Hand-over after the visit to the dairy packer

They run their own packing lines, and their own fitters pay for every stop and repair. They want a small six-axis food handling arm, with its hand and stand, to move lidded pots beside a conveyor. We expect to sell 1,200 a year. It is a middle-priced product: cost matters, but so do lost shifts.

**Work**
- Payload 5 kg including the hand; reach 706 mm from the swivel axis to the wrist centre.
- Load moments of 12, 12 and 7 N m on the last three axes.
- At least 300°/s on the first three axes and 400°/s on the others; swivel at least 150° each way.
- Repeat within ±0.1 mm.
- The first hand takes two pots at once, 150 mm between centres, 0.4 kg together. They stand packed, so only the lids are free.

**Place**
- Conveyor posts leave room for links up to 220 mm wide.
- Arm at most 30 kg without hand and stand, as two fitters lift it.
- Mounting face 600 mm above the floor; the stand may take 520 × 520 mm. Some sites use their own frames, with four M10 holes on a 160 mm square.
- Rooms at 2 to 35 °C, hosed down daily: IP65.

**Connections**
- Tool face to ISO 9409-1-31.5-4-M5.
- 200 V three-phase, 1 kVA, from a separate controller cabinet that isn't part of this job.
- Air at 5 bar in an 8 mm tube.
- 24 V with one input and one output near the wrist, for later tools.

**Upkeep**
- Routine wear parts are changed with the arm standing in place. A long power cut must not lose the axis positions.

Our works machines, cuts, bends, welds, paints and assembles. Regular suppliers cover castings, forgings, mouldings, extrusions, gears, drives and electrical parts.

## Design

**What the load asks of the joints**

Five kilograms weigh 49 N. The worst case is the arm stretched level with the full 12 N m at the wrist.
- The elbow, J3, sees 12 + 49 × 0.305 = 27 N m from the load. Its own links bring that to about 37 N m, an estimate still to be tested.
- The shoulder, J2, sees 12 + 49 × 0.615 = 42 N m from the load, and about 90 N m with the links, also an estimate.

Every kilogram far out is paid for at J2, so the motors belong close to the shoulder.

The reach is made up of an 88 mm offset, a 310 mm lower arm, and a forearm of 305 mm with a 40 mm offset: 88 + 310 + √(305² + 40²) = 706 mm.

**Gears without lash**

At the tool flange, 786 mm out, 0.1 mm is less than half an arc minute. A planetary gear with 3 arc minutes of play would give 0.7 mm. All six axes therefore get strain wave reducers. J1, J2, J3, J4 and J6 use units with built-in crossed roller bearings. J5 uses a cup set, and two thin ball bearings carry the wrist.

**A forked arm, with drives on one side and cables on the other**

A one-sided lower arm would be simpler, but the J2 motor and wave generator fill the shoulder's axis on the drive side. The wiring would have to go outside, into the hose water. A fork leaves the second cheek free for cables. That cheek is a separate casting on four M6 screws and two dowels, so the fork can close over the turret and elbow. Its two bearings sit on their spigots in retaining compound, which sets only after it is screwed down, so they line up with the reducers.

J2 uses a flat 400 W motor, 80 mm square and 98 mm long. A slimmer 60 mm square one is 120 mm long. It would end 88 mm from the arm's centre plane, 3.5 mm from the inside of the cover, and block the harness.

The J3 motor is 111 mm long and the elbow barrel is 106 mm wide, so it sits in the lower arm and drives through a belt. That also brings its 1.5 kg 168 mm nearer the shoulder, which saves 2.5 N m there.

**A wrist driven from the forearm**

Motors in the wrist would save two belts and the mitre gears. But a 100 W motor is 95 mm long and the fork is 62 mm wide inside. Both wrist motors therefore lie across the forearm. One belt drives J5. The other drives J6 through a pair of mitre gears.

The J5 cup has room for only six M4 screws on a 17 mm circle. On bare metal they hold 6 × 2 kN × 0.15 × 8.5 mm = 15 N m, against a peak of 30. A diamond-coated friction shim raises that to 41 N m. After a collision the cup may shift slightly before its pins bear, so the J5 zero must then be checked.

**Torque and speed, axis by axis**

Motor torque is counted times the ratio and an efficiency of 0.7.

| Axis | Holding need, N m | Reducer rating, N m | Motor gives, N m |
|---|---|---|---|
| J1 | none from gravity | 63 | 71 |
| J2 | about 90 | 87 | 89 |
| J3 | about 37 | 44 | 53 |
| J4 | about 12.3 | 22 | 18 |
| J5 | about 12.3 | 10 (allowed mean 14) | 18 |
| J6 | 7 | 7 | 9 |

At 6000 rpm the motors allow 450°/s on J1, J3, J4 and J5, 356 on J2 and 720 on J6. We rate J1 at 376, J2 at 350 and J3 at 400. Size 25 reducers in grease are usually limited to 5600 rpm, which would hold J2 to 333. Its rating must come down to that unless the supplier allows the 5,900 rpm that 350 takes. Bending J5 also turns the J6 train, and the controller must correct for it.

**Castings, covers and small pieces**

The seven structural pieces are sand cast in A356, mostly with 5 mm walls, then machined and painted. Milling the lower arm from solid would start with a 20 kg block. Die casting would struggle with the enclosed rooms that sand cores form easily. Cores ask for openings at the ends, and the main machined faces carry 2 mm of stock.

The five domed covers are open shells with 2.5 mm walls, so they are die cast in A380. Most round parts are turned, in aluminium where weight counts and in C45 for the wrist shafts. Motor plates are laser-cut steel with slots that tension the belts. Motors, reducers, belts, bearings, mitre gears and connectors are bought.

**Keeping hose water out**

J1, J2 and J3 have face seals in the 2 mm gaps between links. Stock V-rings don't fit the 3.5 mm wide grooves, so these seals are moulded for the arm. They run on hard stainless rings. J2 to J5 also have lip seals on hardened sleeves. The 118 mm sleeve is 0.09 mm tight. Cooling from 20 to 2 °C loosens it on aluminium by about 0.025 mm, so it still grips.

**Wires that twist and hoses that don't**

The harness rises through the hollow J1 unit, climbs the cable cheek, enters the elbow on its axis and passes through J4. It has 392 mm of free length for J1's 170° and 280 mm for J4's 190°. There the wires lie loose and greased, because a sleeved bundle would not take the twist. The harness is still a wearing part, and the air hoses at J1 have no margin: their bend and twist at 170° must be checked against the maker's limits before release, and their loop below J1 widened if they exceed them.

A socket on the elbow carries 24 V, an input and an output. Two air hoses run outside from the elbow to the hand, where fitters can change them quickly. A rotary union keeps J6 from winding them up.

**Hand and stand**

Fingers have no room between packed pots, so the hand lifts by the lids. A 20 mm cup at 0.8 bar of vacuum pulls 314 mm² × 0.08 MPa = 25 N, against 2 N for each pot. Two cups stand 150 mm apart, each with its own ejector. They are rated for 0.5 kg together; the 5 kg belongs to the flange.

The stand is welded from 304: a 15 mm top, four 50 mm square tubes, three panels and an 8 mm foot. The whole weight resists tipping with only 66 × 9.81 × 0.23 = 149 N m, against J2's peak of 204, so the foot must be bolted to the floor through its four 14 mm holes. The J1 belt and the harness are fastened from below, and over a closed top the arm would have to come off for them. The top therefore has a window in the shape of the base's bottom cover, and the fourth side is a door, screwed to two strips on the legs.

Beside the window 192 of the top's 380 mm are left, which would halve the stiffness of a 12 mm plate. At 15 mm it keeps (15 / 12)³ × 192 / 380 = 0.99 of it there, and gains elsewhere. J1's peak of 137 N m puts 137 / (4 × 0.174) = 197 N across each side, and so 197 × 577 / 252 = 451 N along each row of the door's screws. Five M4 screws to a row grip with 5 × 2 kN × 0.15 = 1.5 kN, so the door stiffens the stand as the welded panels do.

**Assembly and upkeep**

The order is base with J1 reducer, turret, J2 drive, lower arm, elbow, cable cheek, forearm and wrist. Harness, connector plate and covers follow, then stand and hand. A 4 mm key in milled notches sets the zeros of J1 to J5.

The J3, J5 and J6 belts lie under side covers and J4's under the rear elbow cover. The brakes sit on the motors, so with a belt off the links beyond it can drop. A telescopic floor prop therefore comes with the arm. Fitters first jog the forearm level and let the hand hang straight down, where neither J4 nor J5 can let it fall. The prop then goes under the forearm, 200 mm from J3, where J3's 37 N m press on it with 37 / 0.2 = 185 N; it is rated for 500. It adjusts from 1.0 to 1.3 m, as the forearm's underside is 1.23 m above the floor when the lower arm stands upright. Its padded head is 80 mm wide, so the side covers still come off. The battery sits on the connector plate, which comes 70 mm off while still plugged in. A fresh cell is connected before the old one comes off. The J1 motor goes in from below, and comes out again through the stand's window and door.

**Check against the brief**

| Target | Verdict |
|---|---|
| Reach 706 mm | Met |
| 5 kg with 12, 12 and 7 N m | Met at rest. Holding at full stretch takes about 90 N m at J2. Friction then helps the motor, so it can hold at least 89 / 0.7 = 127, and the reducer, though rated 87 at 2000 rpm, allows a mean of 140. Only lifting there takes slightly more than the motor's steady 89, for moments at a time. J5 needs slightly more than the 12 we rate it at and relies on its allowed mean, and J6 has no margin. For these three the mean torque over the heaviest cycle, with acceleration, must still be worked out, and the acceleration limited to suit |
| 300 and 400°/s | Met: at least 333 and 450 |
| Swivel 150° each way | Met: 170° |
| ±0.1 mm | To be tested |
| Two pots, 150 mm apart, 0.4 kg | Spacing and weight met: 150 mm, rated 0.5 kg. Not shown for wet lids at full acceleration: that grip must be worked out, and the lids' own hold on the pots tried with the packer's pots |
| Links within 220 mm | Met: 194 at the foot, 188 over the lower arm; the sweep of the outer hoses is to be tested |
| Arm 30 kg | Met: 27 kg |
| Stand 600 mm high, within 520 mm square | Met: 600 and 460 mm |
| Frame holes, tool face, air | Met: four for M10 on a 160 mm square, four M5 on a 31.5 mm circle, an 8 mm push-in inlet |
| 24 V lines near the wrist | Missed: the socket is on the elbow, about 350 mm from the wrist centre, so a tool's lead must run outside. The socket must move to the forearm just behind the fork, where its room over the J6 motor and its clearance from the lower arm in the full fold must be checked, and the J4 harness be tested with four more cores |
| 1 kVA | Not shown: the motors' ratings add up to 1,380 W. The controller must cap their joint draw, and the speeds left under that cap be worked out and tested |
| IP65, 2 to 35 °C | To be tested |
| Positions kept through a long power cut | Met: the battery lasts 2 Ah / 0.2 mA = 10,000 h |
| Wear parts changed in place | Met for the battery and four belts, and on our stand also for the J1 belt and the harness, which are reached from below through its door and window. Missed for these two on customers' own frames that are closed under the arm: there it must come off. Such a frame needs the same window, and its stiffness has to be worked out for each site. Joint seals come out only with the links apart, so their life under the hose must be tested |
| Food handling | Cups and reducer grease are food grade; the paint and the other greases must be specified so too |
| Middle price | Not costed: parts, dies and work must be priced for 1,200 a year before release |

Two limits remain. With the forearm rolled, J3 must stop up to 6° short of its full fold. The padded stops catch a jogged axis on J1 to J3 only, and a runaway at full speed is left to the controller and brakes. The manual therefore makes a fence a condition: each site must put one up beyond the arm's reach before its arm runs, and the gate cuts the drives and closes the brakes on two channels. To jog inside, fitters turn a key switch to manual, which allows 250 mm/s at most and only while they hold an enabling switch.

The model below doesn't have these yet:
- forearm socket, which holds up its release
- floor prop, a bought piece that must be on the parts list before an arm ships

design.py (build123d, millimetres) builds the pieces and their assembly, and ends with product, the parts list, where each made piece names the folder of its shop programs. Its other words: bodies: what moves as one, the first standing still; joins: how the copies of a body hold; joints: a tree, each at 0 in the pose drawn; couples: gears, screws, belts and cables; order: each copy with the way it comes from, and how far; show: about six seconds of the product at work; stands: false if it is held, hung or bolted down; mounted: what a wall, door or bench holds; yearly: how many are made in a year; spec: the ratings, loads, sizes and flows of such a product; drives: what moves each axis; tools: tool points with their payload; unit: two parts of one bought reducer or screw; harnesses: wires and cables with their ends, holds and runs, cut to length; tolerances: datums, sizes and fits that matter, by piece. Part 1 of 5:

FILE: design.py
"""Six-axis handling arm, 5 kg at 706 mm, with a suction hand, on its pedestal."""
import math
from bisect import bisect
from collections import defaultdict, namedtuple
from contextlib import contextmanager
from functools import cache
from itertools import accumulate

from build123d import *


# ---------------------------------------------------------------- axes and pose
J2_X, J2_Z, ARM, J4_Z, FORE, HAND = 88, 330, 310, 40, 305, 80
SWIVEL, LEAN, PITCH, TWIST = 17, 7, 29, 60

# ---------------------------------------------------------------- common sizes
WALL, STOCK, DRAFT, LEAD_IN, EDGE = 5, 2, 1.2, 0.5, 0.3
COVER_WALL, GASKET, GASKET_GAP = 2.5, 1, 0.8
ZERO_KEY, PIN_PLAY, RING_T = 4, 0.02, 0.8  # width of the zero notches, a dowel's play in its loose hole, thickness of an earth wire's ring
PITCH_OF = {2.5: 0.45, 3: 0.5, 4: 0.7, 5: 0.8, 6: 1, 8: 1.25, 10: 1.5}
CLEAR = {2.5: 2.9, 3: 3.4, 4: 4.5, 5: 5.5, 6: 6.6, 8: 9, 10: 12}
HEAD = {2.5: 4.5, 3: 5.5, 4: 7, 5: 8.5, 6: 10, 8: 13, 10: 16}
KEY = {2.5: 2, 3: 2.5, 4: 3, 5: 4, 6: 5, 8: 6, 10: 8}
UP, DOWN = (Align.CENTER, Align.CENTER, Align.MIN), (Align.CENTER, Align.CENTER, Align.MAX)


# ---------------------------------------------------------------- planes, patterns and outlines
def flat(z, way=1):
    return Plane((0, 0, z), (1, 0, 0), (0, 0, way))


def side(y, way=-1):
    return Plane((0, y, 0), (1, 0, 0), (0, way, 0))


def across(x, way=1):
    return Plane((x, 0, 0), (0, 1, 0), (way, 0, 0))


def polar(r, angle, centre=(0, 0)):
    return centre[0] + r * math.cos(math.radians(angle)), centre[1] + r * math.sin(math.radians(angle))


def bolt_circle(d, count, start=0, centre=(0, 0)):
    return [polar(d / 2, start + 360 * k / count, centre) for k in range(count)]


def grid(w, h, centre=(0, 0)):
    return [(centre[0] + i * w / 2, centre[1] + j * h / 2) for i, j in ((1, -1), (1, 1), (-1, 1), (-1, -1))]


def oblong(w, h, r, centre=(0, 0)):
    """An outline is a list of circles (u, v, r), anticlockwise, joined by tangents; a negative r is a hollow."""
    return [(*p, r) for p in grid(w - 2 * r, h - 2 * r, centre)]


def corners(*points):
    """The outline of a polygon whose corners (u, v, r) are rounded."""
    circles = []
    for a, b, c in zip(points[-1:] + points[:-1], points, points[1:] + points[:1]):
        back, on = ((Vector(*p[:2]) - Vector(*b[:2])).normalized() for p in (a, c))
        centre = Vector(*b[:2]) + (back + on) * (b[2] / abs(on.cross(back).Z))
        circles.append((centre.X, centre.Y, math.copysign(b[2], on.cross(back).Z)))
    return circles


def inset(circles, by):
    return [(u, v, r - by) for u, v, r in circles]


def arcs(circles):
    """Start, middle and end of each arc of an outline."""
    normals = [math.degrees(math.atan2(b[1] - a[1], b[0] - a[0]) - math.acos((a[2] - b[2]) / math.dist(a[:2], b[:2])))
               for a, b in zip(circles, circles[1:] + circles[:1])]
    result = []
    for (u, v, r), first, last in zip(circles, normals[-1:] + normals[:-1], normals):
        turn = (last - first) % 360 if r > 0 else -((first - last) % 360)
        result.append([polar(r, first + turn * k / 2, (u, v)) for k in range(3)])
    return result


def sketch(circles, plane=Plane.XY):
    if len(circles) == 1:
        return plane * Face(Wire.make_circle(circles[0][2], Plane((*circles[0][:2], 0))))
    bows, edges = arcs(circles), []
    for bow, following in zip(bows, bows[1:] + bows[:1]):
        edges += [Edge.make_three_point_arc(*bow), Edge.make_line(bow[2], following[0])]
    return plane * Face(Wire(edges))


def seat(face, level, at=(0, 0)):
    """The plane that looks along face ("+Y") at that level, with its origin on the point at: (x, y), (x, z) or (y, z)."""
    way, k = int(face[0] + "1"), "XYZ".index(face[1])
    plane = (across, side, flat)[k](level, way)
    return Plane((*at[:k], level, *at[k:]), plane.x_dir, plane.z_dir)


def prism(axis, circles, start, end, draft=0, mode=Mode.ADD):
    """An outline extruded along an axis; with draft it narrows toward the end."""
    plane = {"X": across, "Y": side, "Z": flat}[axis]
    way = (plane(end).origin - plane(start).origin).normalized()
    face = sketch(circles, plane(start))
    return extrude(face if face.normal_at().dot(way) > 0 else -face, abs(end - start), taper=draft, mode=mode)


def spun(face, at, profile, mode=Mode.ADD):
    """A closed profile of (radius, level) revolved about an axis through the point at."""
    plane = seat(face, 0, at)
    return revolve(plane * Face(Wire.make_polygon([(r, 0, h) for r, h in profile])), Axis(plane.origin, plane.z_dir), mode=mode)


def edges_at(part, axis, *levels):
    k = "XYZ".index(axis)
    return [e for e in part.edges() if any(all(abs(tuple(e @ t)[k] - v) < 0.01 for t in (0, 0.3, 0.7)) for v in levels)]


def blend(part, radius, where=lambda p: True):
    """Fillets the hollow creases of a casting whose middle lies where it is wanted."""
    sides, creases = defaultdict(list), []
    for face in part.faces():
        for edge in face.edges():
            sides[edge].append(face)
    for edge, faces in sides.items():
        if len(faces) == 2 and where(middle := edge @ 0.5):
            a, b = (face.normal_at(middle) for face in faces)
            if a.dot(b) < 0.97 and part.solid().is_inside(middle + (a - b).normalized() * 0.3):
                creases.append(edge)
    fillet(creases, radius)


def oval(x, z0, z1, half, n):
    """A section across X, z0 to z1 high and 2 x half wide, with draft from y = 0. n: 2 an ellipse, 5 nearly square."""
    z, high, lean, edges = (z0 + z1) / 2, (z1 - z0) / 2, half * math.tan(math.radians(DRAFT)), []
    for way in (1, -1):
        turns = [k * math.pi / 400 for k in range(401)]
        rise = [abs(math.sin(t)) ** (2 / n) if 0 < k < 400 else 0 for k, t in enumerate(turns)]
        fine = [Vector(x, way * half * r, z + (high - lean * r) * math.copysign(abs(math.cos(t)) ** (2 / n), math.cos(t))) for t, r in zip(turns, rise)]
        run = [0, *accumulate((b - a).length for a, b in zip(fine, fine[1:]))]
        spots = [(bisect(run, s := run[-1] * k / 12) - 1, s) for k in range(1, 12)]
        points = [fine[0], *(fine[i] + (fine[i + 1] - fine[i]) * ((s - run[i]) / (run[i + 1] - run[i])) for i, s in spots), fine[-1]]
        ways = [Vector(0, out * way * half, -lean).normalized() * (run[-1] / 12) for out in (1, -1)]
        edges.append(Edge.make_spline(points, ways, parameters=list(range(13)), scale=False))
    return Wire(edges)


def body(rows):
    return Solid.make_loft([oval(*row) for row in rows])


# ---------------------------------------------------------------- machined features
# A feature starts at level on a face ("+Y": the tool comes from +y) and goes depth into the piece.
Cut = namedtuple("Cut", "kind name face level at d depth more", defaults=[None])


def faced(name, face, level, circles):
    return Cut("face", name, face, level, circles, 0, 0)


def pocket(name, face, level, circles, depth):
    return Cut("pocket", name, face, level, circles, 0, depth)


def recess(name, face, level, at, d, depth):
    return Cut("recess", name, face, level, at, d, depth)


def bored(name, face, level, at, d, depth):
    """An H7 seat with a lead-in."""
    return Cut("bore", name, face, level, at, d, depth)


def spigot(name, face, level, at, d, depth, out_to):
    """A round land of d with a lead-in, cleared out to a larger diameter."""
    return Cut("spigot", name, face, level, at, d, depth, out_to)


def groove(name, face, level, at, d, depth, out_to):
    return Cut("groove", name, face, level, at, d, depth, out_to)


def drilled(name, face, level, at, d, depth):
    return Cut("drill", name, face, level, at, d, depth)


def reamed(name, face, level, at, d, depth, through=False):
    return Cut("ream", name, face, level, at, d, depth, through)


def tapped(name, face, level, at, d, depth, through=False):
    return Cut("tap", name, face, level, at, d, depth, through)


def threaded(name, face, level, d, length):
    """An outside thread on the end of a turned piece; it stays at its major diameter."""
    return Cut("thread", name, face, level, ON_AXIS, d, length)


def zero_notch(face, level, start, angle, length, depth=ZERO_KEY):
    """Half of an axis's zero mark: at zero, a key drops into it and into its mate on the next link."""
    return pocket("zero notch", face, level, slot(polar(length / 2, angle, start), ZERO_KEY, length, angle), depth)


def pilot_hole(cut):
    """Diameter and full depth of the drill that goes before a tap or reamer."""
    if cut.kind == "tap":
        return round(cut.d - PITCH_OF[cut.d], 1), cut.depth + 2 * PITCH_OF[cut.d]
    return cut.d - 0.2, cut.depth + 1


def machine(cuts, frame=Location()):
    """Takes the features out of the piece that is being built."""
    for cut in cuts:
        way, r, low = int(cut.face[0] + "1"), cut.d / 2, -cut.depth
        if cut.kind == "thread":
            continue
        if cut.kind in ("face", "pocket"):
            above = 4 * STOCK if cut.kind == "face" else 0
            tool = prism(cut.face[1], cut.at, cut.level + way * low, cut.level + way * above, mode=Mode.PRIVATE)
            add(frame * tool, mode=Mode.SUBTRACT, clean=False)
            continue
        if cut.kind == "bore":
            profile = [(0, 0), (r + LEAD_IN, 0), (r, -LEAD_IN), (r, low), (0, low)]
        elif cut.kind == "spigot":
            profile = [(r - LEAD_IN, 0), (cut.more / 2, 0), (cut.more / 2, low), (r, low), (r, -LEAD_IN)]
        elif cut.kind == "groove":
            profile = [(r, 0), (cut.more / 2, 0), (cut.more / 2, low), (r, low)]
        elif cut.kind in ("tap", "ream") and not cut.more:
            d, deep = pilot_hole(cut)
            profile = [(0, 0), (r, 0), (r, low), (d / 2, low), (d / 2, -deep), (0, -deep - 0.18 * d)]
        else:
            profile = [(0, 0), (r, 0), (r, low), (0, low)]
        tool = Solid.revolve(Face(Wire.make_polygon([(u, 0, v) for u, v in profile])), 360, Axis.Z)
        add([frame * seat(cut.face, cut.level, p).location * tool for p in cut.at], mode=Mode.SUBTRACT, clean=False)


ON_AXIS = [(0, 0)]

# A turned piece runs along z from start; outside and inside are steps (diameter, z where it ends); mouths are the radii at the two ends of a plain bore.
Turned = namedtuple("Turned", "start outside inside cuts grooves mouths", defaults=[(), (), (), ()])


def contour(start, steps, way):
    """Points (radius, z) along the steps, with the outer corners chamfered. way: 1 outside, -1 inside."""
    points = []
    for k, (d, end) in enumerate(steps):
        for z, other, on in ((start, steps[k - 1][0] if k else None, 1), (end, steps[k + 1][0] if k + 1 < len(steps) else None, -1)):
            proud = other is None or way * (d - other) > 3 * EDGE
            points += [(d / 2 - way * EDGE, z), (d / 2, z + on * EDGE)][::on] if proud else [(d / 2, z)]
        start = end
    return points


def turn(piece):
    plain = [(piece.inside[0][0] / 2 if piece.inside else 0, z) for z in (piece.start, piece.outside[-1][1])]
    inside = contour(piece.start, piece.inside, -1) if piece.inside and not piece.mouths else plain
    spun("+Z", (0, 0), contour(piece.start, piece.outside, 1) + inside[::-1])
    for d, z, width in piece.grooves:
        ring(d + 8, d, z, z + width, Mode.SUBTRACT)
    machine(piece.cuts)


def ring(outer, bore, z0, z1, mode=Mode.ADD):
    spun("+Z", (0, 0), [(bore / 2, z0), (outer / 2, z0), (outer / 2, z1), (bore / 2, z1)], mode)


def block(x, y, z, mode=Mode.ADD):
    with Locations((min(x), min(y), min(z))):
        Box(*(abs(b - a) for a, b in (x, y, z)), align=(Align.MIN,) * 3, mode=mode)


def hexagon(af, z0, z1, mode=Mode.ADD):
    extrude(Face(Wire.make_polygon([(*p, z0) for p in bolt_circle(af / math.cos(math.pi / 6), 6)])), z1 - z0, dir=(0, 0, 1), mode=mode)


def slot(at, d, travel, angle=0):
    return [(*polar(way * travel / 2, angle, at), d / 2) for way in (-1, 1)]


# A flat piece lies on z = 0: its outline, the outlines cut out of it, and the holes that are drilled afterwards.
Plate = namedtuple("Plate", "t outline windows cuts", defaults=[(), ()])


def cut_plate(plate):
    prism("Z", plate.outline, 0, plate.t)
    for window in plate.windows:
        prism("Z", window, 0, plate.t, mode=Mode.SUBTRACT)
    machine(plate.cuts)


def rounds(points, d):
    return [[(*p[:2], d / 2)] for p in points]


# ================================================================ bought drives
SLIP, WIDE_SLIP, PRESS, SHAFT_FLAT = 0.03, 0.1, 0.01, 0.5  # the clearance of a pilot and of one over 100 across, a bearing seat's grip, depth of the flat for a set screw
KEY_SEAT = {2: 1.2, 3: 1.8, 5: 3}  # square keys to DIN 6885: width, and depth of the seat in the shaft; they lie on +y


def key_top(shaft, key):
    return shaft / 2 - KEY_SEAT[key] + key


def keyway(bore, key, z0=-20, z1=20):
    block((-key / 2, key / 2), (0, key_top(bore, key) + 0.25), (z0, z1), Mode.SUBTRACT)


def set_screw_holes(z, d, reach, faces=("+X", "+Y")):
    machine([drilled("set screw", face, reach, [(0, z)], d, reach) for face in faces])


# Hollow strain wave units with a crossed roller bearing: the flange seats on z = 0, the output looks up.
Unit = namedtuple("Unit", "size od flange pcd screw body depth top low bore shaft out out_pcd out_count out_screw hub hub_pcd rated grams")
J1_UNIT = Unit(25, 115, 9, 102, 4, 90, 27.5, 21, 33.5, 29, 35, 76, 57, 12, 4, 42, 35.5, 63, (1430, 480, 150))
J3_UNIT = Unit(20, 95, 8, 84, 3, 74, 25.5, 19, 31.5, 21, 26, 62, 46, 12, 4, 34, 27.5, 44, (940, 340, 95))
J4_UNIT = Unit(17, 84, 7, 74, 3, 64, 28.5, 20, 35.5, 19, 24, 54, 40, 12, 3, 32, 25.5, 22, (680, 230, 90))
UNIT_SCREWS, HUB_SCREWS, UNIT_PILOT = 12, 6, 2


def flange_holes(unit, centre=(0, 0)):
    return bolt_circle(unit.pcd, UNIT_SCREWS, 0, centre)


def output_holes(unit):
    return bolt_circle(unit.out_pcd, unit.out_count)


def hub_holes(unit):
    return bolt_circle(unit.hub_pcd, HUB_SCREWS)


@cache
def make_reducer_housing(unit):
    top = unit.top - UNIT_PILOT - 1
    with BuildPart() as housing:
        turn(Turned(-unit.depth, [(unit.body - SLIP, 0), (unit.od, unit.flange), (unit.body, top)], [(unit.shaft + 0.1, 2), (unit.out + 0.1, top)]))
        machine([drilled("flange", "+Z", unit.flange, flange_holes(unit), CLEAR[unit.screw], unit.flange)])
    return housing.part


@cache
def make_reducer_output(unit):
    with BuildPart() as output:
        turn(Turned(2.1, [(unit.out - SLIP, unit.top)], [(unit.shaft + 0.1, unit.top)]))
        machine([drilled("threads", "+Z", unit.top, output_holes(unit), unit.out_screw, 2 * unit.out_screw)])
    return output.part


@cache
def make_reducer_input(unit):
    with BuildPart() as shaft:
        turn(Turned(-unit.low, [(unit.hub - SLIP, -unit.depth - 0.1), (unit.shaft, unit.top + 1)], [(unit.bore, unit.top + 1)]))
        machine([drilled("threads", "-Z", -unit.low, hub_holes(unit), 3, 5.5)])
    return shaft.part


# Short silk-hat unit, size 25, for J2: its flange seats on z = 0.
HAT_OD, HAT_FLANGE, HAT_PILOT, HAT_OUT, HAT_TOP, HAT_TEETH = 110, 19, 66, 85, 34, 63.5
HAT_HOLES, HAT_OUT_HOLES, HAT_SHAFT_END, HAT_WEB = bolt_circle(102, 12, 0), bolt_circle(77, 12), 25, 3


@cache
def make_j2_reducer_housing():
    with BuildPart() as housing:
        turn(Turned(0, [(HAT_OD, HAT_FLANGE)], [(HAT_PILOT, 6.5), (HAT_OUT + 0.1, HAT_FLANGE)]))
        ring(HAT_PILOT + 2, HAT_TEETH - 1, 5.6, 6.5)  # diaphragm
        ring(HAT_TEETH, HAT_TEETH - 1, 6.5, HAT_TOP - 1)  # flexspline
        machine([drilled("flange", "+Z", HAT_FLANGE, HAT_HOLES, CLEAR[4], HAT_FLANGE)])
    return housing.part


@cache
def make_j2_reducer_output():
    with BuildPart() as output:
        turn(Turned(6.6, [(HAT_OUT - SLIP, HAT_TOP)], [(HAT_TEETH + 4, HAT_TOP - 10), (HAT_TEETH + 0.2, HAT_TOP)]))
        machine([drilled("threads", "+Z", HAT_TOP, HAT_OUT_HOLES, 4, 9)])
    return output.part


@cache
def make_j2_wave_generator():
    with BuildPart() as plug:
        turn(Turned(9, [(26, HAT_TOP - 11), (HAT_TEETH - 1.1, HAT_TOP - 1.5)], [(14, HAT_SHAFT_END), (CLEAR[5], HAT_SHAFT_END + HAT_WEB), (40, HAT_TOP - 1.5)]))
        keyway(14, 5, 9, HAT_SHAFT_END)
    return plug.part


# Cup set, size 14, for J5: the circular spline stands on z = 0.
CUP_OD, CUP_W, CUP_TEETH, CUP_DEPTH, CUP_BOSS, CUP_BOSS_D, CUP_BORE = 50, 6, 35.4, 18.5, 3, 23, 11
CUP_HOLES, CUP_BOSS_HOLES, CUP_PINS = bolt_circle(44, 6), bolt_circle(17, 6, 30), bolt_circle(18.5, 2)
FRICTION_T = 0.1  # a diamond-coated foil under the boss of the cup keeps it from slipping at the peak torque
WRIST_SHAFT, WRIST_KEY, COLLAR_D, GENERATOR_HUB, GENERATOR_W = 8, 2, 10, 6, 5
END_WASHER, END_SCREW, END_GAP = (3.2, 12, 1.5), (3, 8), 0.3  # a shaft ends short of its last hub, so that the screw in its end clamps the stack


@cache
def make_circular_spline():
    with BuildPart() as spline:
        turn(Turned(0, [(CUP_OD - SLIP, CUP_W)], [(CUP_TEETH + 0.2, CUP_W)], [drilled("flange", "+Z", CUP_W, CUP_HOLES, CLEAR[3], CUP_W)]))
    return spline.part


@cache
def make_flexspline():
    with BuildPart() as cup:
        ring(CUP_TEETH, CUP_TEETH - 1, 0.3 - CUP_DEPTH, CUP_W - 0.5)
        ring(CUP_TEETH, CUP_BORE, 0.3 - CUP_DEPTH, 0.8 - CUP_DEPTH)
        ring(CUP_BOSS_D, CUP_BORE, -CUP_DEPTH, CUP_BOSS - CUP_DEPTH)
        machine([drilled("boss", "-Z", -CUP_DEPTH, CUP_BOSS_HOLES, CLEAR[4], CUP_BOSS), drilled("pins", "-Z", -CUP_DEPTH, CUP_PINS, 3 + PRESS, CUP_BOSS)])
    return cup.part


@cache
def make_friction_shim():
    with BuildPart() as shim:
        ring(CUP_BOSS_D, CUP_BORE + WIDE_SLIP, 0, FRICTION_T)
        machine([drilled("screws", "+Z", FRICTION_T, CUP_BOSS_HOLES, CLEAR[4], FRICTION_T), drilled("pins", "+Z", FRICTION_T, CUP_PINS, 3.2, FRICTION_T)])
    return shim.part


@cache
def make_wave_generator():
    with BuildPart() as plug:
        turn(Turned(-GENERATOR_HUB, [(COLLAR_D, 1 - GENERATOR_HUB), (14.6, 0), (CUP_TEETH - 1.1, GENERATOR_W)], [(WRIST_SHAFT, GENERATOR_W)]))
        ring(30, 28, GENERATOR_W - 1, GENERATOR_W, Mode.SUBTRACT)  # gap between the races of its thin bearing
        keyway(WRIST_SHAFT, WRIST_KEY)
    return plug.part


# Slim unit, size 14, with a crossed roller bearing, for J6: it seats on z = 0.
J6_OD, J6_PILOT, J6_DEPTH, J6_SEAT, J6_TOP, J6_OUT = 57, 43, 10, 19, 22.5, 40
J6_HOLES, J6_OUT_HOLES, J6_HUB_HOLES, J6_SOCKET, J6_RING_Z = bolt_circle(50, 8, 22.5), bolt_circle(30, 2, 90), bolt_circle(14, 6), 9, -6
TOOL_PCD, J6_PIN_DEPTH = 31.5, 4.5
TOOL_PIN = bolt_circle(TOOL_PCD, 1)


@cache
def make_j6_reducer_housing():
    with BuildPart() as housing:
        turn(Turned(-J6_DEPTH, [(J6_PILOT - SLIP, 0), (J6_OD, J6_SEAT + 3)], [(CUP_TEETH + 0.2, 10), (J6_OUT + 0.1, J6_SEAT + 3)],
                    [drilled("long screws", "+Z", J6_SEAT, J6_HOLES, CLEAR[3], J6_SEAT), drilled("heads", "+Z", J6_SEAT + 3, J6_HOLES, 5.8, 3)],
                    [(J6_PILOT - 2.4, J6_RING_Z - 1, 2)]))
    return housing.part


@cache
def make_j6_reducer_output():
    with BuildPart() as output:
        turn(Turned(10.1, [(J6_OUT, J6_TOP)], (), [drilled("threads", "+Z", J6_TOP, J6_OUT_HOLES, 4, 8), bored("pilot", "+Z", J6_TOP, ON_AXIS, J6_SOCKET, 4),
                                                   drilled("hub threads", "+Z", J6_TOP, J6_HUB_HOLES, 3, 8), drilled("pin", "+Z", J6_TOP, TOOL_PIN, 5, J6_PIN_DEPTH)]))
        ring(CUP_TEETH, CUP_TEETH - 1, GENERATOR_HUB - J6_DEPTH, 10.1)  # flexspline
    return output.part


# AC servo motors with brake and absolute encoder: the flange face is z = 0, the shaft looks up, the sockets sit on +y and open toward +x.
Motor = namedtuple("Motor", "watts square flange stator brake encoder tail pilot pcd screw count shaft key reach grams")
SERVO_400 = Motor(400, 60, 7, 66, 98, 120, 60, 50, 70, 5, 4, 14, 5, 30, (950, 280, 380, 90))
SERVO_FLAT = Motor(400, 80, 8, 50, 80, 98, 60, 70, 90, 5, 4, 14, 5, 32, (1200, 380, 380, 90))
SERVO_300 = Motor(300, 60, 7, 57, 89, 111, 60, 50, 70, 5, 4, 14, 5, 30, (810, 240, 380, 90))
SERVO_100 = Motor(100, 40, 4, 48, 76, 95, 40, 30, 46, 4, 2, 8, 3, 25, (300, 80, 170, 40))
# The wrist's two motors are ordered with their shafts cut from 25 to 16, to clear the forearm's covers.
SERVO_100_SHORT = SERVO_100._replace(reach=16)
SERVO_80 = Motor(80, 40, 4, 41, 69, 88, 40, 30, 46, 4, 2, 8, 3, 16, (260, 70, 170, 40))


def motor_holes(motor, centre=(0, 0)):
    return bolt_circle(motor.pcd, motor.count, 135, centre)


def power_socket(motor):
    return 0, motor.tail / 2 + 4.5, -motor.stator - 8


def encoder_socket(motor):
    return 0, motor.tail / 2 + 3.5, 5 - motor.brake


def motor_section(motor):
    """The square body, its corners cut back so that a driver reaches the screws."""
    half, short = motor.square / 2, (motor.pcd - HEAD[motor.screw] - 1) / math.sqrt(2) - motor.square / 2
    return corners(*[(u, v, 1.5) for i, j in ((1, 0), (0, 1), (-1, 0), (0, -1)) for u, v in ((i * half + j * short, j * half - i * short), (i * half - j * short, j * half + i * short))])


@cache
def make_motor_stator(motor):
    with BuildPart() as stator:
        prism("Z", oblong(motor.square, motor.square, motor.square / 7), -motor.flange, 0)
        prism("Z", motor_section(motor), -motor.stator, -motor.flange)
        turn(Turned(-1, [(motor.pilot - SLIP, 2.5)]))
        ring(motor.square / 2 + 1, 0, 4 - motor.stator, -8, Mode.SUBTRACT)
        Hole(motor.shaft / 2 + 0.03)
        machine([drilled("flange", "+Z", 0, motor_holes(motor), CLEAR[motor.screw], motor.flange)])
    return stator.part


@cache
def make_motor_rotor(motor):
    with BuildPart() as rotor:
        turn(Turned(-motor.brake - 8, [(motor.shaft - PRESS, 4.1 - motor.stator), (motor.square / 2, -8.1), (motor.shaft - PRESS, motor.reach)]))
        block((-motor.key / 2, motor.key / 2), (0, key_top(motor.shaft, motor.key)), (max(motor.reach - 15, 3), motor.reach - 1))  # its key
        if motor is SERVO_FLAT:
            ring(5, 0, motor.reach - 12, motor.reach, Mode.SUBTRACT)
        else:
            block((motor.shaft / 2 - SHAFT_FLAT, 9), (-5, 5), (5, motor.reach), Mode.SUBTRACT)
    return rotor.part


@cache
def make_motor_brake(motor):
    _, y, z = power_socket(motor)
    with BuildPart() as brake:
        prism("Z", motor_section(motor) if motor.tail == motor.square else [(0, 0, motor.tail / 2)], -motor.brake, -motor.stator)
        ring(motor.shaft + 1, 0, -motor.brake, -motor.stator, Mode.SUBTRACT)
        block((-9, 0), (y - 7, y + 4.8), (z - 6.5, z + 6.5))
        block((-6.5, 0), (y - 3.7, y + 3.7), (z - 5.2, z + 5.2), Mode.SUBTRACT)  # Micro-Fit 2 x 3
    return brake.part


@cache
def make_motor_encoder(motor):
    _, y, z = encoder_socket(motor)
    with BuildPart() as encoder:
        ring(0.85 * motor.tail, 0, -motor.encoder, -motor.brake)
        fillet(edges_at(encoder, "Z", -motor.encoder), 4)
        ring(motor.shaft + 1, 0, -motor.brake - 9, -motor.brake, Mode.SUBTRACT)
        block((-7, 0), (12, y + 3.5), (-motor.brake - 4, -motor.brake))
        block((-7, 0), (y - 3.5, y + 3.5), (z - 6.5, z + 6.5))
        block((-3.5, 0), (y - 2.3, y + 2.3), (z - 5.2, z + 5.2), Mode.SUBTRACT)  # JST GH 7
    return encoder.part


# Belts and pulleys of 3 mm pitch, all one to one: teeth of each pulley, distance of the axes, width of the belt.
Belt = namedtuple("Belt", "teeth span width")
J1_BELT, J3_BELT, J4_BELT, J5_BELT, J6_BELT = Belt(48, 51, 9), Belt(48, 168, 6), Belt(36, 43.5, 6), Belt(20, 157.5, 6), Belt(20, 105, 6)
BELT_PITCH, BELT_LAND, BELT_BACK, GROOVE_D, GROOVE_DEPTH, PULLEY_CHEEK, BELT_PLAY = 3, 0.38, 0.8, 2, 1.3, 1.1, 1.5
# A motor's pulley is keyed, and has two set screws in its hub, screw_z from the flange. way: the hub looks away from the motor (1) or toward it (-1).
Pulley = namedtuple("Pulley", "belt bore key hub hub_length way screw screw_z", defaults=[0, 0])
J1_PULLEY, J3_PULLEY = (Pulley(belt, 14, 5, 28, 7.5, -1, 4, 3.75) for belt in (J1_BELT, J3_BELT))
J4_PULLEY, WRIST_MOTOR_PULLEY = Pulley(J4_BELT, 8, 3, 18, 6.5, 1, 3, 3.25), Pulley(J5_BELT, 8, 3, 18, 4.5, -1, 3, 2)
WRIST_PULLEY, PULLEY_SINK = Pulley(J5_BELT, WRIST_SHAFT, WRIST_KEY, COLLAR_D, 1.65, -1), 3  # keyed, and clamped by an end screw that is sunk into it


def tip_radius(belt):
    return belt.teeth * BELT_PITCH / (2 * math.pi) - BELT_LAND


def pulley_half(pulley):
    return (pulley.belt.width + BELT_PLAY) / 2 + PULLEY_CHEEK


def pulley_screw_z(pulley):
    return pulley.way * (pulley_half(pulley) + pulley.screw_z)


def cut_teeth(belt, z0, z1):
    tool = prism("Z", slot((tip_radius(belt) - GROOVE_DEPTH + GROOVE_D, 0), GROOVE_D, GROOVE_D), z0, z1, mode=Mode.PRIVATE)
    add([Rot(0, 0, 360 * k / belt.teeth) * tool for k in range(belt.teeth)], mode=Mode.SUBTRACT)


@cache
def make_pulley(pulley):
    """The belt's middle is z = 0."""
    half, r = (pulley.belt.width + BELT_PLAY) / 2, tip_radius(pulley.belt)
    with BuildPart() as wheel:
        ring(2 * r, pulley.bore, -half, half)
        cut_teeth(pulley.belt, -half, half)
        for z in (half, -half - PULLEY_CHEEK):
            ring(2 * r + 3.5, pulley.bore, z, z + PULLEY_CHEEK)
        ring(pulley.hub, pulley.bore, pulley.way * half, pulley.way * (pulley_half(pulley) + pulley.hub_length))
        keyway(pulley.bore, pulley.key)
        if pulley.screw:
            set_screw_holes(pulley_screw_z(pulley), pulley.screw, pulley.hub / 2 + 1)
        else:
            machine([recess("end screw", "+Z", pulley_half(pulley), ON_AXIS, END_WASHER[1] + 0.4, PULLEY_SINK)])
    return wheel.part


@cache
def make_belt(belt):
    """Round the reducer's pulley at the origin and the motor's on +x."""
    r = tip_radius(belt) + BELT_LAND
    half = belt.span + math.pi * r

    def point(s, h):
        along = s % half
        x, y = (along, r + h) if along < belt.span else polar(r + h, 90 - math.degrees((along - belt.span) / r), (belt.span, 0))
        return (*((x, y) if s < half else (belt.span - x, -y)), -belt.width / 2)

    tooth = [(-0.9, 0.05 - BELT_LAND), (-0.5, -1.1 - BELT_LAND), (0.5, -1.1 - BELT_LAND), (0.9, 0.05 - BELT_LAND)]
    inside = Wire.make_polygon([point((k + 0.5) * BELT_PITCH + u, h) for k in range(round(2 * half / BELT_PITCH)) for u, h in tooth])
    back = sketch([(0, 0, r + BELT_BACK), (belt.span, 0, r + BELT_BACK)], flat(-belt.width / 2)).outer_wire()
    with BuildPart() as band:
        extrude(Face(back, [inside]), belt.width, dir=(0, 0, 1))
    return band.part


# Mitre gear, module 1, 20 teeth: the cone's apex is the origin, the hub's back is at z = MITRE_BACK.
MITRE_TEETH, MITRE_BACK, MITRE_TOE, MITRE_HUB, MITRE_SCREW, BACKLASH = 20, 20, 7.6, 16, 15.5, 0.1


@cache
def make_mitre_gear():
    r, lean, pressure = MITRE_TEETH / 2, math.sqrt(0.5), math.radians(20)
    cone, flank = r / lean, []
    for h in (-1.25, -0.5, 0, 0.5, 1):
        angle = math.acos(min(cone * math.cos(pressure) / (cone + h), 1))
        half = (math.pi / 2 - BACKLASH) / (2 * cone) + math.tan(pressure) - pressure - math.tan(angle) + angle
        flank.append(((r + h * lean) / (r - h * lean), math.degrees(half / lean)))
    star = [(ray, 360 * k / MITRE_TEETH + way * half) for k in range(MITRE_TEETH) for way in (-1, 1) for ray, half in flank[::-way]]
    with BuildPart() as gear:
        add(Solid.make_loft([Wire.make_polygon([(*polar(ray * z, angle), z) for ray, angle in star]) for z in (5, 12)], ruled=True))
        spun("+Z", (0, 0), [(0, 7.9), (6.1, 7.9), (8.2, 5.8), (11.2, 8.8), (8.5, 11.5), (0, 11.5)], Mode.INTERSECT)
        turn(Turned(11, [(MITRE_HUB, MITRE_BACK)]))
        Hole(WRIST_SHAFT / 2)
        keyway(WRIST_SHAFT, WRIST_KEY)
        set_screw_holes(MITRE_SCREW, 3, MITRE_HUB / 2 + 1)
    return gear.part


# Sealed ball bearings and lip seals: bore, outside, width. Rubber is drawn with the diameters that it has when fitted.
J2_BEARING, J3_BEARING, J5_BEARING, SHAFT_BEARING, TIP_BEARING = (100, 116, 8), (60, 78, 10), (40, 52, 7), (8, 16, 5), (4, 8, 3)
J2_SEAL, J3_SEAL, J4_SEAL, J5_SEAL, MOTOR_SEAL = (118, 128, 7), (96, 104, 6), (78, 88, 6), (50, 58, 4), (14, 24, 5)
# Every lip seal of a joint runs on a hard stainless sleeve, and every face seal on a hard ring that presses its lip down by 0.7.
# The face seals are moulded for this arm, as stock V-rings need twice the room: their groove's two diameters, and their free height.
J1_SEAL, J2_FACE_SEAL, J3_FACE_SEAL = (140.5, 147.5, 4.7), (116, 123, 4.7), (85, 92, 4.7)
SEAL_GROOVE, SEAL_FOOT, SEAL_GRIP, SEAL_RING_T, WEAR_WALL = 3, 2, 0.15, 1, 0.5
WEAR_GRIP = 0.0008  # a wear sleeve's interference per mm of diameter keeps it tight on cold aluminium
END_FLOAT, BOND_GAP = 0.5, 0.1  # the support bearings stand clear of their shoulders, and of their spigots until the retaining compound has set


@cache
def make_bearing_ring(size, outer):
    bore, od, width = size
    mid = bore + 0.32 * (od - bore)
    with BuildPart() as race:
        ring(*((od, mid + 0.1) if outer else (mid, bore)), 0, width)
        for z in (0, width - 0.3) * outer:  # the seals lie below the faces
            ring(od - 0.3 * (od - bore), bore, z, z + 0.3, Mode.SUBTRACT)
    return race.part


@cache
def make_lip_seal(size):
    bore, od, width = size
    section = [(0.3, 0), (1, 0), (1, 1), (0.75, 1), (0.72, 0.28), (0.45, 0.28), (0.35, 0.9), (0, 0.75), (0, 0.65)]
    with BuildPart() as seal:
        spun("+Z", (0, 0), [((bore + u * (od - bore)) / 2, v * width) for u, v in section])
    return seal.part


@cache
def make_wear_sleeve(seal, length):
    with BuildPart() as sleeve:
        ring(seal[0], seal[0] - 2 * WEAR_WALL - round(WEAR_GRIP * seal[0], 2), 0, length)
    return sleeve.part


def face_seal(size):
    """Its foot is wider than the groove, and so holds it there."""
    inner, outer, high = size[0] / 2, size[1] / 2, size[2]
    foot = [(inner - SEAL_GRIP, SEAL_FOOT), (inner - SEAL_GRIP, LEAD_IN), (inner + SEAL_GRIP, 0), (outer - SEAL_GRIP, 0), (outer + SEAL_GRIP, LEAD_IN), (outer + SEAL_GRIP, SEAL_FOOT)]
    with BuildPart() as seal:
        spun("+Z", (0, 0), foot + [(inner + 1.4, SEAL_FOOT), (inner + 1.4, SEAL_FOOT + EDGE), (outer, high - 0.5), (outer, high), (outer - 0.8, high)])
    return seal.part


@cache
def make_j1_face_seal():
    return face_seal(J1_SEAL)


@cache
def make_j2_face_seal():
    return face_seal(J2_FACE_SEAL)


@cache
def make_j3_face_seal():
    return face_seal(J3_FACE_SEAL)


@cache
def make_o_ring(bore, cord):
    with BuildPart() as seal:
        Torus((bore + cord) / 2, cord / 2)
    return seal.part


@cache
def make_screw(d, length):
    with BuildPart() as screw:
        spun("+Z", (0, 0), [(0, -length), (0.4 * d, -length), (d / 2, 0.1 * d - length), (d / 2, 0), (HEAD[d] / 2, 0), (HEAD[d] / 2, 0.9 * d), (HEAD[d] / 2 - 0.1 * d, d), (0, d)])
        hexagon(KEY[d], 0.45 * d, d, Mode.SUBTRACT)
    return screw.part


@cache
def make_end_screw():
    d, length = END_SCREW
    with BuildPart() as screw:
        with BuildSketch(Plane.XZ):
            with BuildLine():
                Polyline((1.2, 1.65), (0, 1.65), (0, -length), (0.4 * d, -length), (d / 2, 0.1 * d - length), (d / 2, 0), (2.85, 0), (2.85, 0.3))
                RadiusArc((1.2, 1.65), (2.85, 0.3), 3)
            make_face()
        revolve()
        hexagon(2, 0.6, 1.65, Mode.SUBTRACT)
    return screw.part


@cache
def make_parallel_key(length):
    """It lies on z = 0, along x."""
    with BuildPart() as key:
        prism("Z", slot((0, 0), WRIST_KEY, length - WRIST_KEY), 0, WRIST_KEY)
        chamfer(edges_at(key, "Z", 0, WRIST_KEY), 0.2)
    return key.part


@cache
def make_set_screw(d, length):
    with BuildPart() as screw:
        turn(Turned(-length, [(d, 0)]))
        hexagon(d / 2, -length / 2, 0, Mode.SUBTRACT)
    return screw.part


@cache
def make_dowel(d, length):
    with BuildPart() as pin:
        turn(Turned(0, [(d, length)]))
    return pin.part


DIAMOND_SHANK, DIAMOND_HEAD, DIAMOND_LAND, DIAMOND_FLANK = 3.02, 2.98, 1, 30  # the two pins of the J5 cup, tight in the wrist body


@cache
def make_diamond_pin():
    """Its head bears by two narrow lands, on +y and -y, and is relieved along x."""
    slope = math.tan(math.radians(DIAMOND_FLANK))
    waist = (DIAMOND_LAND + slope * math.sqrt(DIAMOND_HEAD ** 2 - DIAMOND_LAND ** 2)) / 2
    with BuildPart() as pin:
        turn(Turned(0, [(DIAMOND_SHANK, CUP_WALL), (DIAMOND_HEAD, CUP_WALL + CUP_BOSS)]))
        with BuildSketch(flat(CUP_WALL)):
            Circle(DIAMOND_SHANK)
            Polygon((waist, 0), (0, waist / slope), (-waist, 0), (0, -waist / slope), mode=Mode.SUBTRACT)
        extrude(amount=CUP_BOSS, mode=Mode.SUBTRACT)
    return pin.part


@cache
def make_washer(bore, outer, t):
    """A washer, a shim ring or a spacer."""
    with BuildPart() as washer:
        ring(outer, bore, 0, t)
    return washer.part


@cache
def make_nut(d, across_flats, height):
    with BuildPart() as nut:
        hexagon(across_flats, 0, height)
        Hole(d / 2)
    return nut.part


STOP_D, STOP_H, STOP_THREAD, STOP_STUD = 14, 12, 8, 12
GREASE_PLUG = (5, 4)


@cache
def make_stop_bolt():
    with BuildPart() as bolt:
        turn(Turned(-STOP_STUD, [(STOP_THREAD, 0), (STOP_D, STOP_H)]))
        hexagon(KEY[STOP_THREAD], STOP_H - 4, STOP_H, Mode.SUBTRACT)
    return bolt.part


# ================================================================ base: z = 0 is the mounting face
FOOT, FOOT_T, FOOT_R, FOOT_HOLES, WASHER_SINK = 194, 16, 17, grid(160, 160), 1.5
DRUM_R, DRUM_TOP_R, DRUM_H, NECK_R, DECK_Z, DECK_T = 94, 91, 164, 76, 199, 13
BOX_X, BOX_H, BOX_WALL = -112, 190, 8
BOX_PLAN = corners((BOX_X - STOCK, -64, 6), (-78, -68, 90), (-38, -84, 6), (-38, 84, 6), (-78, 68, 90), (BOX_X - STOCK, 64, 6))
BOX_ROOM = corners((BOX_X + BOX_WALL, -52, 7), (-88, -61, 7), (-72, -63, 40), (-44, -75, 7),
                   (-44, 75, 7), (-72, 63, 40), (-88, 61, 7), (BOX_X + BOX_WALL, 52, 7))  # the core reaches into both shoulders of the box
PANEL_WINDOW, PANEL_SCREWS = oblong(96, 162, 7, (0, 97)), [(y, z) for y in (-54, 54) for z in (24, 99, 180)]
PANEL_BOSS_R, PANEL_BOSS_L = 5.5, 15  # bosses keep the holes of the connector plate blind
SUMP_Z, SUMP_R, SUMP_EARS = 6.5, 93, [22.5 + 45 * k for k in range(8)]  # recess for the bottom cover
SUMP_SCREWS = [polar(SUMP_R + 1, angle) for angle in SUMP_EARS]
EARTH_WAY, EARTH_Z = -110, 20  # lug for the earth wire
EARTH_SCREW = polar(80, EARTH_WAY)
J1_TIE_WAY, J1_TIE_R, J1_TIE_PITCH = 126, 70, 10  # lug for the bracket that holds the harness below J1
J1_TIE_SCREWS = bolt_circle(J1_TIE_PITCH, 2, J1_TIE_WAY, polar(J1_TIE_R, J1_TIE_WAY))
FOOT_PIN, FOOT_PIN_WAY, FOOT_PIN_DEPTH = 6, -55, 8  # two pins locate the foot
FOOT_PINS = bolt_circle(208, 2, FOOT_PIN_WAY)
MOTOR_BAY, MOTOR_BAY_Z = oblong(68, 68, 12, (J1_BELT.span + 2, 0)), (20, 141)  # room in the drum's front for tensioning the J1 belt
ZERO_LUG_X, ZERO_LUG_Z = -102, BOX_H + 6
J1_PLATE_Z, J1_PLATE_SCREWS = 136, [(38, -66), (38, 66)]
POST_ROOT_R, POST_ROOT_L, POST_ROOT_TAPER = 9, 30, 12  # the plate's posts widen toward the deck, which feeds them in the mould
TURRET_PCD, TURRET_SCREWS, ACCESS_CLOCK = 128, 6, 30  # the turret is screwed on from below, through the deck
DRIVER_HOLES = bolt_circle(TURRET_PCD, TURRET_SCREWS, ACCESS_CLOCK)
J1_STOP = (84.5, 0)  # the turret's lug meets this bolt at 172 degrees each way
BASE_CUTS = [
    faced("mounting face", "-Z", 0, oblong(230, 210, 5, (-10, 0))),
    recess("cover recess", "-Z", 0, ON_AXIS, 2 * SUMP_R, SUMP_Z),
    recess("cover ears", "-Z", 0, SUMP_SCREWS, 15, SUMP_Z),
    drilled("motor plate seats", "-Z", J1_PLATE_Z - STOCK, J1_PLATE_SCREWS, 16, STOCK),
    drilled("foot holes", "-Z", 0, FOOT_HOLES, CLEAR[10], FOOT_T),
    drilled("earth seat", "-Z", EARTH_Z - STOCK, [EARTH_SCREW], 16, STOCK),
    pocket("bracket seat", "-Z", EARTH_Z - STOCK, [(*p, 10) for p in J1_TIE_SCREWS], STOCK),
    reamed("locating hole", "-Z", 0, FOOT_PINS[:1], FOOT_PIN + PIN_PLAY, FOOT_T, True),
    pocket("locating slot", "-Z", 0, slot(FOOT_PINS[1], FOOT_PIN + PIN_PLAY, 2, FOOT_PIN_WAY), FOOT_PIN_DEPTH),
    tapped("cover screws", "-Z", SUMP_Z, SUMP_SCREWS, 3, 6),
    tapped("earth and bracket screws", "-Z", EARTH_Z, [EARTH_SCREW, *J1_TIE_SCREWS], 4, 8, True),
    faced("deck", "+Z", DECK_Z, [(0, 0, DRUM_R)]),
    bored("reducer seat", "+Z", DECK_Z, ON_AXIS, J1_UNIT.body, DECK_T + 1),
    groove("face seal groove", "+Z", DECK_Z, ON_AXIS, J1_SEAL[0], SEAL_GROOVE, J1_SEAL[1]),
    zero_notch("+Z", ZERO_LUG_Z, (ZERO_LUG_X + 7, 0), 180, 14),
    tapped("reducer screws", "+Z", DECK_Z, flange_holes(J1_UNIT), 4, 9),
    drilled("driver holes", "+Z", DECK_Z, DRIVER_HOLES, 9.5, DECK_T + 2),
    tapped("stop bolt", "+Z", DECK_Z, [J1_STOP], STOP_THREAD, STOP_STUD + 2),
    faced("connector face", "-X", BOX_X, oblong(140, 200, 5, (0, 95))),
    pocket("connector window", "-X", BOX_X, PANEL_WINDOW, BOX_WALL + 4),
    tapped("connector plate screws", "-X", BOX_X, PANEL_SCREWS, 4, 8),
]
WASHER_SEATS = [drilled("washer seats", "+Z", FOOT_T + 3, FOOT_HOLES, 21, WASHER_SINK + 3)]
BASE_DEEP_HOLES = [tapped("motor plate screws", "-Z", J1_PLATE_Z, J1_PLATE_SCREWS, 6, 13)]


@cache
def base_outside():
    with BuildPart() as base:
        spun("+Z", (0, 0), [(0, -STOCK), (DRUM_R, -STOCK), (DRUM_TOP_R, DRUM_H), (NECK_R + 0.5, BOX_H - 4), (NECK_R, DECK_Z + STOCK), (0, DECK_Z + STOCK)])
        fillet(edges_at(base, "Z", DRUM_H), 20)
        with BuildPart() as box:
            prism("Z", [(x - 3.5 * (x < -100), y, r) for x, y, r in BOX_PLAN], -STOCK, BOX_H, 1)
            fillet(edges_at(box, "Z", BOX_H), 2)
        prism("Z", oblong(12, 14, 3, (ZERO_LUG_X, 0)), BOX_H, ZERO_LUG_Z, 5)
        with BuildPart() as foot:
            prism("Z", oblong(FOOT, FOOT, FOOT_R), -STOCK, FOOT_T, 2)
            fillet(edges_at(foot, "Z", FOOT_T), 2)
        blend(base, 2.5, lambda p: p.Z < FOOT_T + 1)
        with BuildPart() as bay:
            prism("Z", inset(MOTOR_BAY, -1.5 * WALL), FOOT_T - 1, MOTOR_BAY_Z[1] + 2 * WALL, 1)
            fillet(edges_at(bay, "Z", MOTOR_BAY_Z[1] + 2 * WALL), 10)
        prism("Z", slot(polar(-10, 0, J1_STOP), 23.4, 20), 0, DECK_Z + STOCK, 1)  # rib under the stop bolt
    return base.part

@cache
def base_room():
    ceiling, seat_r = DECK_Z - DECK_T, J1_UNIT.body / 2 - STOCK
    with BuildPart() as room:
        spun("+Z", (0, 0), [(0, -STOCK), (DRUM_R - WALL, -STOCK), (DRUM_TOP_R - WALL, DRUM_H - 2), (NECK_R - 6, ceiling), (seat_r, ceiling), (seat_r - 0.5, DECK_Z + STOCK), (0, DECK_Z + STOCK)])
        fillet(edges_at(room, "Z", DRUM_H - 2), 15)
        with BuildPart() as box:
            prism("Z", BOX_ROOM, 15.5, BOX_H - 10, 1)
            fillet(edges_at(box, "Z", 15.5, BOX_H - 10), 3)
        prism("X", inset(PANEL_WINDOW, STOCK), BOX_X + 2 * BOX_WALL, BOX_X + 2, 3)
        for y, z in PANEL_SCREWS:
            prism("X", [(y, z, PANEL_BOSS_R)], BOX_X, BOX_X + PANEL_BOSS_L, mode=Mode.SUBTRACT)
        with BuildPart() as bay:
            prism("Z", MOTOR_BAY, *MOTOR_BAY_Z)
            fillet(edges_at(bay, "Z", *MOTOR_BAY_Z), 3)
        for x, y in J1_PLATE_SCREWS:
            prism("Z", [(x, y, 7)], J1_PLATE_Z - STOCK, ceiling, mode=Mode.SUBTRACT)
            prism("Z", [(x, y, 4), (1.2 * x, 1.2 * y, 4)], J1_PLATE_Z + 1, ceiling, mode=Mode.SUBTRACT)
            prism("Z", [(0.95 * x, 0.95 * y, POST_ROOT_R)], ceiling, ceiling - POST_ROOT_L, POST_ROOT_TAPER, Mode.SUBTRACT)
        prism("Z", slot(polar(6, EARTH_WAY, EARTH_SCREW), 11, 12, EARTH_WAY), EARTH_Z - STOCK, EARTH_Z + 8, mode=Mode.SUBTRACT)
        prism("Z", [(*p, 6) for p in (J1_TIE_SCREWS[1], polar(DRUM_R, J1_TIE_WAY))], EARTH_Z - STOCK, EARTH_Z + 8, mode=Mode.SUBTRACT)
    return room.part


@cache
def make_base():
    with BuildPart() as base:
        add(base_outside())
        add(base_room(), mode=Mode.SUBTRACT)
        machine(BASE_CUTS + WASHER_SEATS + BASE_DEEP_HOLES)
    return base.part


# ================================================================ turret: on the J1 axis, z from the mounting face
J2 = (J2_X, J2_Z)
SKIRT_Z, RING_Z, CONE_R, CONE_Z = 201, 232, 44, 268
BARREL_R, BARREL_Y, HUMP_Y = 68.5, 53, 37
BARREL_ROOM_Y = 7 - BARREL_Y  # inner face of the end wall that the harness passes, here and in the elbow
HUMP_START, HUMP_SLOPE, HUMP_LENGTH = (-77, 264), 34, 90
HUMP_END = polar(HUMP_LENGTH, HUMP_SLOPE, HUMP_START)
HUMP = corners((-64, 222, 12), (60, 222, 12), (60, HUMP_END[1], 12), (*HUMP_END, 14), (*HUMP_START, 14))
NECK = [(226, 8, 62, 64), (258, 38, 56, 54), (296, 76, 52, 47)]  # z, middle x, half length, half width
J1_FLANGE_D, J1_FLANGE_TOP = 140, 226
TURRET_HOLES = bolt_circle(TURRET_PCD, TURRET_SCREWS, ACCESS_CLOCK + SWIVEL)
CHEEK_Y = 55
J2_STOP_R, J2_STOP_WAYS, J2_DOGS = 78, (118, 73), (195, -87.5)  # the arm's stop bolts meet the barrel's dogs at -67 and 151 degrees
J2_SPIGOT_Y, J2_WAY = -CHEEK_Y - J2_BEARING[2], 92  # bearing seat and cable way
ADAPTER_Y, ADAPTER_T, ADAPTER_PCD, J2_MOTOR_WAY = 32, 7, 119, 108
ADAPTER_HOLES, ADAPTER_PINS = bolt_circle(ADAPTER_PCD, 12, 15), bolt_circle(ADAPTER_PCD - 1, 2)
J2_ZERO_R, J2_ZERO_WAY = 65.5, 158
J1_LUG, HUMP_BOSS = (-79, 218), (27, 280)
RING_PADS, RING_PAD, RING_PAD_H = [(-12 + 14 * k, 214) for k in (-1, 0, 1)], 10, 1.5
TURRET_CUTS = [
    faced("drive end", "+Y", BARREL_Y, [(*J2, BARREL_R)]),
    bored("adapter and seal seat", "+Y", BARREL_Y, [J2], J2_SEAL[1], BARREL_Y - ADAPTER_Y),
    recess("motor way", "+Y", ADAPTER_Y, [J2], J2_MOTOR_WAY, 13),
    tapped("adapter screws", "+Y", ADAPTER_Y, [(J2_X + x, J2_Z + z) for x, z in ADAPTER_HOLES], 4, 12, True),
    reamed("adapter pins", "+Y", ADAPTER_Y, [(J2_X + x, J2_Z + z) for x, z in ADAPTER_PINS], 5, 6),
    faced("cable end", "-Y", J2_SPIGOT_Y, [(*J2, 58)]),
    spigot("bearing seat", "-Y", J2_SPIGOT_Y, [J2], J2_BEARING[0] - BOND_GAP, J2_BEARING[2] + END_FLOAT, 116),
    groove("barrel end", "-Y", -CHEEK_Y - 1, [J2], J2_BEARING[0] + 5, CHEEK_Y + 1 - BARREL_Y, 2 * BARREL_R),
    groove("face seal groove", "-Y", -BARREL_Y, [J2], J2_FACE_SEAL[0], SEAL_GROOVE, J2_FACE_SEAL[1]),
    zero_notch("-Y", -BARREL_Y, polar(J2_ZERO_R, J2_ZERO_WAY, J2), J2_ZERO_WAY, 4),
    bored("cable bush seat", "-Y", J2_SPIGOT_Y, [J2], J2_WAY, 18),
    faced("skirt", "-Z", SKIRT_Z, [(0, 0, NECK_R + 3)]),
    bored("flange seat", "-Z", SKIRT_Z, ON_AXIS, J1_FLANGE_D, J1_FLANGE_TOP - SKIRT_Z),
    zero_notch("-Z", SKIRT_Z, (J1_LUG[0] - 3, 0), 180, 7, 3),
    tapped("flange screws", "-Z", J1_FLANGE_TOP, TURRET_HOLES, 5, 9.5),
]
TURRET_DEEP_HOLES = [tapped("shipping lock", "-Y", -6, [(J1_LUG[0] - 3, J1_LUG[1] + 6)], 5, 12, True)]
HUMP_FRAME = Rot(0, -HUMP_SLOPE, 0)  # its z is square to the hump's slope
HATCH_X, _, HATCH_Z = (HUMP_FRAME.inverse() * Pos(HUMP_START[0], 0, HUMP_START[1])).position + Vector(HUMP_LENGTH / 2 + 2, 0, 0)
HATCH, HATCH_WINDOW, HATCH_SCREWS, HATCH_SINK = (68, 46), (44, 30), (56, 34), 3
TURRET_EARTH, TURRET_EARTH_Z = (HATCH_X - HATCH_WINDOW[0] / 2 + 6, 0), HATCH_Z - HATCH_SINK - 8  # on a ledge in the window
HATCH_CUTS = [
    pocket("cover seat", "+Z", HATCH_Z + 1, oblong(HATCH[0] + 1, HATCH[1] + 1, 6.5, (HATCH_X, 0)), HATCH_SINK + 1),
    pocket("window", "+Z", HATCH_Z - HATCH_SINK, oblong(*HATCH_WINDOW, 6.5, (HATCH_X, 0)), 8),
    tapped("cover screws", "+Z", HATCH_Z - HATCH_SINK, grid(*HATCH_SCREWS, (HATCH_X, 0)), 3, 6),
    tapped("earth screw", "+Z", TURRET_EARTH_Z, [TURRET_EARTH], 4, 7, True),
]


def neck(wall=0):
    return Solid.make_loft([Wire([Edge.make_ellipse(1, 1)]).transform_geometry(Matrix([[a - wall, 0, 0, x], [0, b - wall, 0, 0], [0, 0, 1, z]])) for z, x, a, b in NECK])


def hump(wall=0, side_wall=0):
    with BuildPart() as half:
        prism("Y", inset(HUMP, wall), 0, HUMP_Y - side_wall, DRAFT)
        fillet(edges_at(half, "Y", HUMP_Y - side_wall), 7 - side_wall)
        mirror(about=Plane.XZ)
    return half.part


@cache
def turret_outside():
    end, land = BARREL_Y + STOCK, J2_BEARING[0] / 2 + 2 * STOCK
    with BuildPart() as turret:
        spun("+Z", (0, 0), [(0, SKIRT_Z - 2.5 * STOCK), (NECK_R, SKIRT_Z - STOCK), (NECK_R, RING_Z), (CONE_R, CONE_Z), (0, CONE_Z + 12)])
        fillet(edges_at(turret, "Z", RING_Z, CONE_Z), 6)
        for limb in (hump(), neck()):
            add(limb)
            blend(turret, 3)
        spun("+Y", J2, [(0, end), (BARREL_R - 1, end), (BARREL_R, 0), (BARREL_R - 1, 5 - end), (BARREL_R - 6, -end), (land + 0.5, -end),
                        (land, J2_SPIGOT_Y - STOCK), (0, J2_SPIGOT_Y - STOCK)])
        blend(turret, 3, lambda p: p.Y > -BARREL_Y)
        for way in (1, -1):
            prism("Y", oblong(18, 33, 3, J1_LUG), 0, 5 * way, 3)  # lug for zeroing and for the J1 stop
        with BuildPart() as boss:
            prism("Y", [(*HUMP_BOSS, 6)], WALL - HUMP_Y, -HUMP_Y - 8, 5)
            fillet(edges_at(boss, "Y", -HUMP_Y - 8), 2)
        with BuildPart():
            for p in RING_PADS:
                prism("Y", oblong(RING_PAD + 1, RING_PAD + 1, 2.5, p), 10 - NECK_R, -NECK_R - 3, 3)
            ring(2 * (NECK_R + RING_PAD_H), 0, SKIRT_Z, RING_Z, Mode.INTERSECT)
        for angle in J2_DOGS:
            prism("Y", slot(polar(J2_STOP_R - 8, angle, J2), 13.6, 18, angle), 0, BARREL_Y - 1, 1)
    return turret.part


@cache
def turret_room():
    end, near, far = BARREL_Y + STOCK, BARREL_ROOM_Y, ADAPTER_Y - 12
    with BuildPart() as room:
        add(hump(9, WALL))
        add(neck(WALL + 1))
        ring(170, 112, 210, 241, Mode.SUBTRACT)  # land for the flange screws
        for p in grid(*HATCH_SCREWS, (HATCH_X, 0)):  # bosses keep the cover's holes blind
            add(HUMP_FRAME * prism("Z", [(*p, 4.5)], HATCH_Z - 13, HATCH_Z, mode=Mode.PRIVATE), mode=Mode.SUBTRACT)
        add(HUMP_FRAME * prism("Z", slot(polar(-12, 0, TURRET_EARTH), 11, 24), TURRET_EARTH_Z - 7, HATCH_Z, mode=Mode.PRIVATE), mode=Mode.SUBTRACT)
        for y0, y1 in ((far, 70), (-70, near)):
            prism("Y", [(*J2, BARREL_R + 1)], y0, y1, mode=Mode.SUBTRACT)
        skirt = J1_FLANGE_D / 2 - STOCK
        spun("+Z", (0, 0), [(0, SKIRT_Z - 3 * STOCK), (skirt, SKIRT_Z - 3 * STOCK), (skirt, J1_FLANGE_TOP - STOCK), (57, J1_FLANGE_TOP - STOCK), (57, 245), (CONE_R - 3, CONE_Z - 5), (0, CONE_Z)])
        mouth, motor, way = (d / 2 - STOCK for d in (J2_SEAL[1], J2_MOTOR_WAY, J2_WAY))
        spun("+Y", J2, [(0, end), (mouth, end), (mouth, ADAPTER_Y + STOCK), (motor, ADAPTER_Y + STOCK), (motor, far), (BARREL_R - WALL - 0.5, far), (BARREL_R - WALL, 0),
                        (BARREL_R - WALL - 1, near), (way, near), (way - 0.5, J2_SPIGOT_Y - STOCK), (0, J2_SPIGOT_Y - STOCK)])
    return room.part


@cache
def make_turret():
    with BuildPart() as turret:
        add(turret_outside())
        add(turret_room(), mode=Mode.SUBTRACT)
        machine(TURRET_CUTS + TURRET_DEEP_HOLES)
        machine(HATCH_CUTS, HUMP_FRAME)
    return turret.part


# ================================================================ lower arm: on the J2 axis, z toward J3
J3 = (0, ARM)
RIM_Y, CROWN_Y, FLOOR_Y, CHEEK_SWELL = 82, 94, 60, 0.6
ARM_OUTLINE = [(0, 0, 63), (198, 112, -160), (126, 228, -89), (*J3, 56)]
ARM_SCREWS = [(-57.5, 0, 180), (-55, 112, 180), (-52.5, 222, 180), (-50.5, ARM, 180), (0, ARM + 50.5, 90), (50.5, ARM, 0), (31.5, 222, 0), (32.5, 112, 0),
              (57.5, 0, 0), (0, -57.5, 270)]  # x, z, and the way that the screw's pocket opens
WAIST = corners((-60, 92, 14), (37.3, 92, 14), (37.3, 153, 20), (21, 191.5, 11), (-11, 188.5, 90), (-57.4, 206, 11))  # its front falls back where the forearm folds against it
WAIST_BOLTS, WAIST_DOWELS = [(-47, 102), (25, 102), (14, 181), (-46, 188)], [(-12, 101), (-12, 182.5)]
J2_COLLAR_Y, J2_LAND, J2_OUT_Y, J3_SEAT_Y = 45, 9, ADAPTER_Y + ADAPTER_T + HAT_TOP, 52
J3_LAND = 2  # the wear sleeve covers the rim of the reducer and this much of its seat
J3_BELT_WAY = 266  # from the reducer to the motor
J3_MOTOR = polar(J3_BELT.span, J3_BELT_WAY, J3)
J3_WINDOW = [(J3_MOTOR[0] + x, J3_MOTOR[1] + z, 6.5) for x, z in ((27, -27), (35, -11), (35, 0), (27, 27), (-27, 27), (-27, -27))]
J3_PLATE_SLOTS = grid(80, 40)
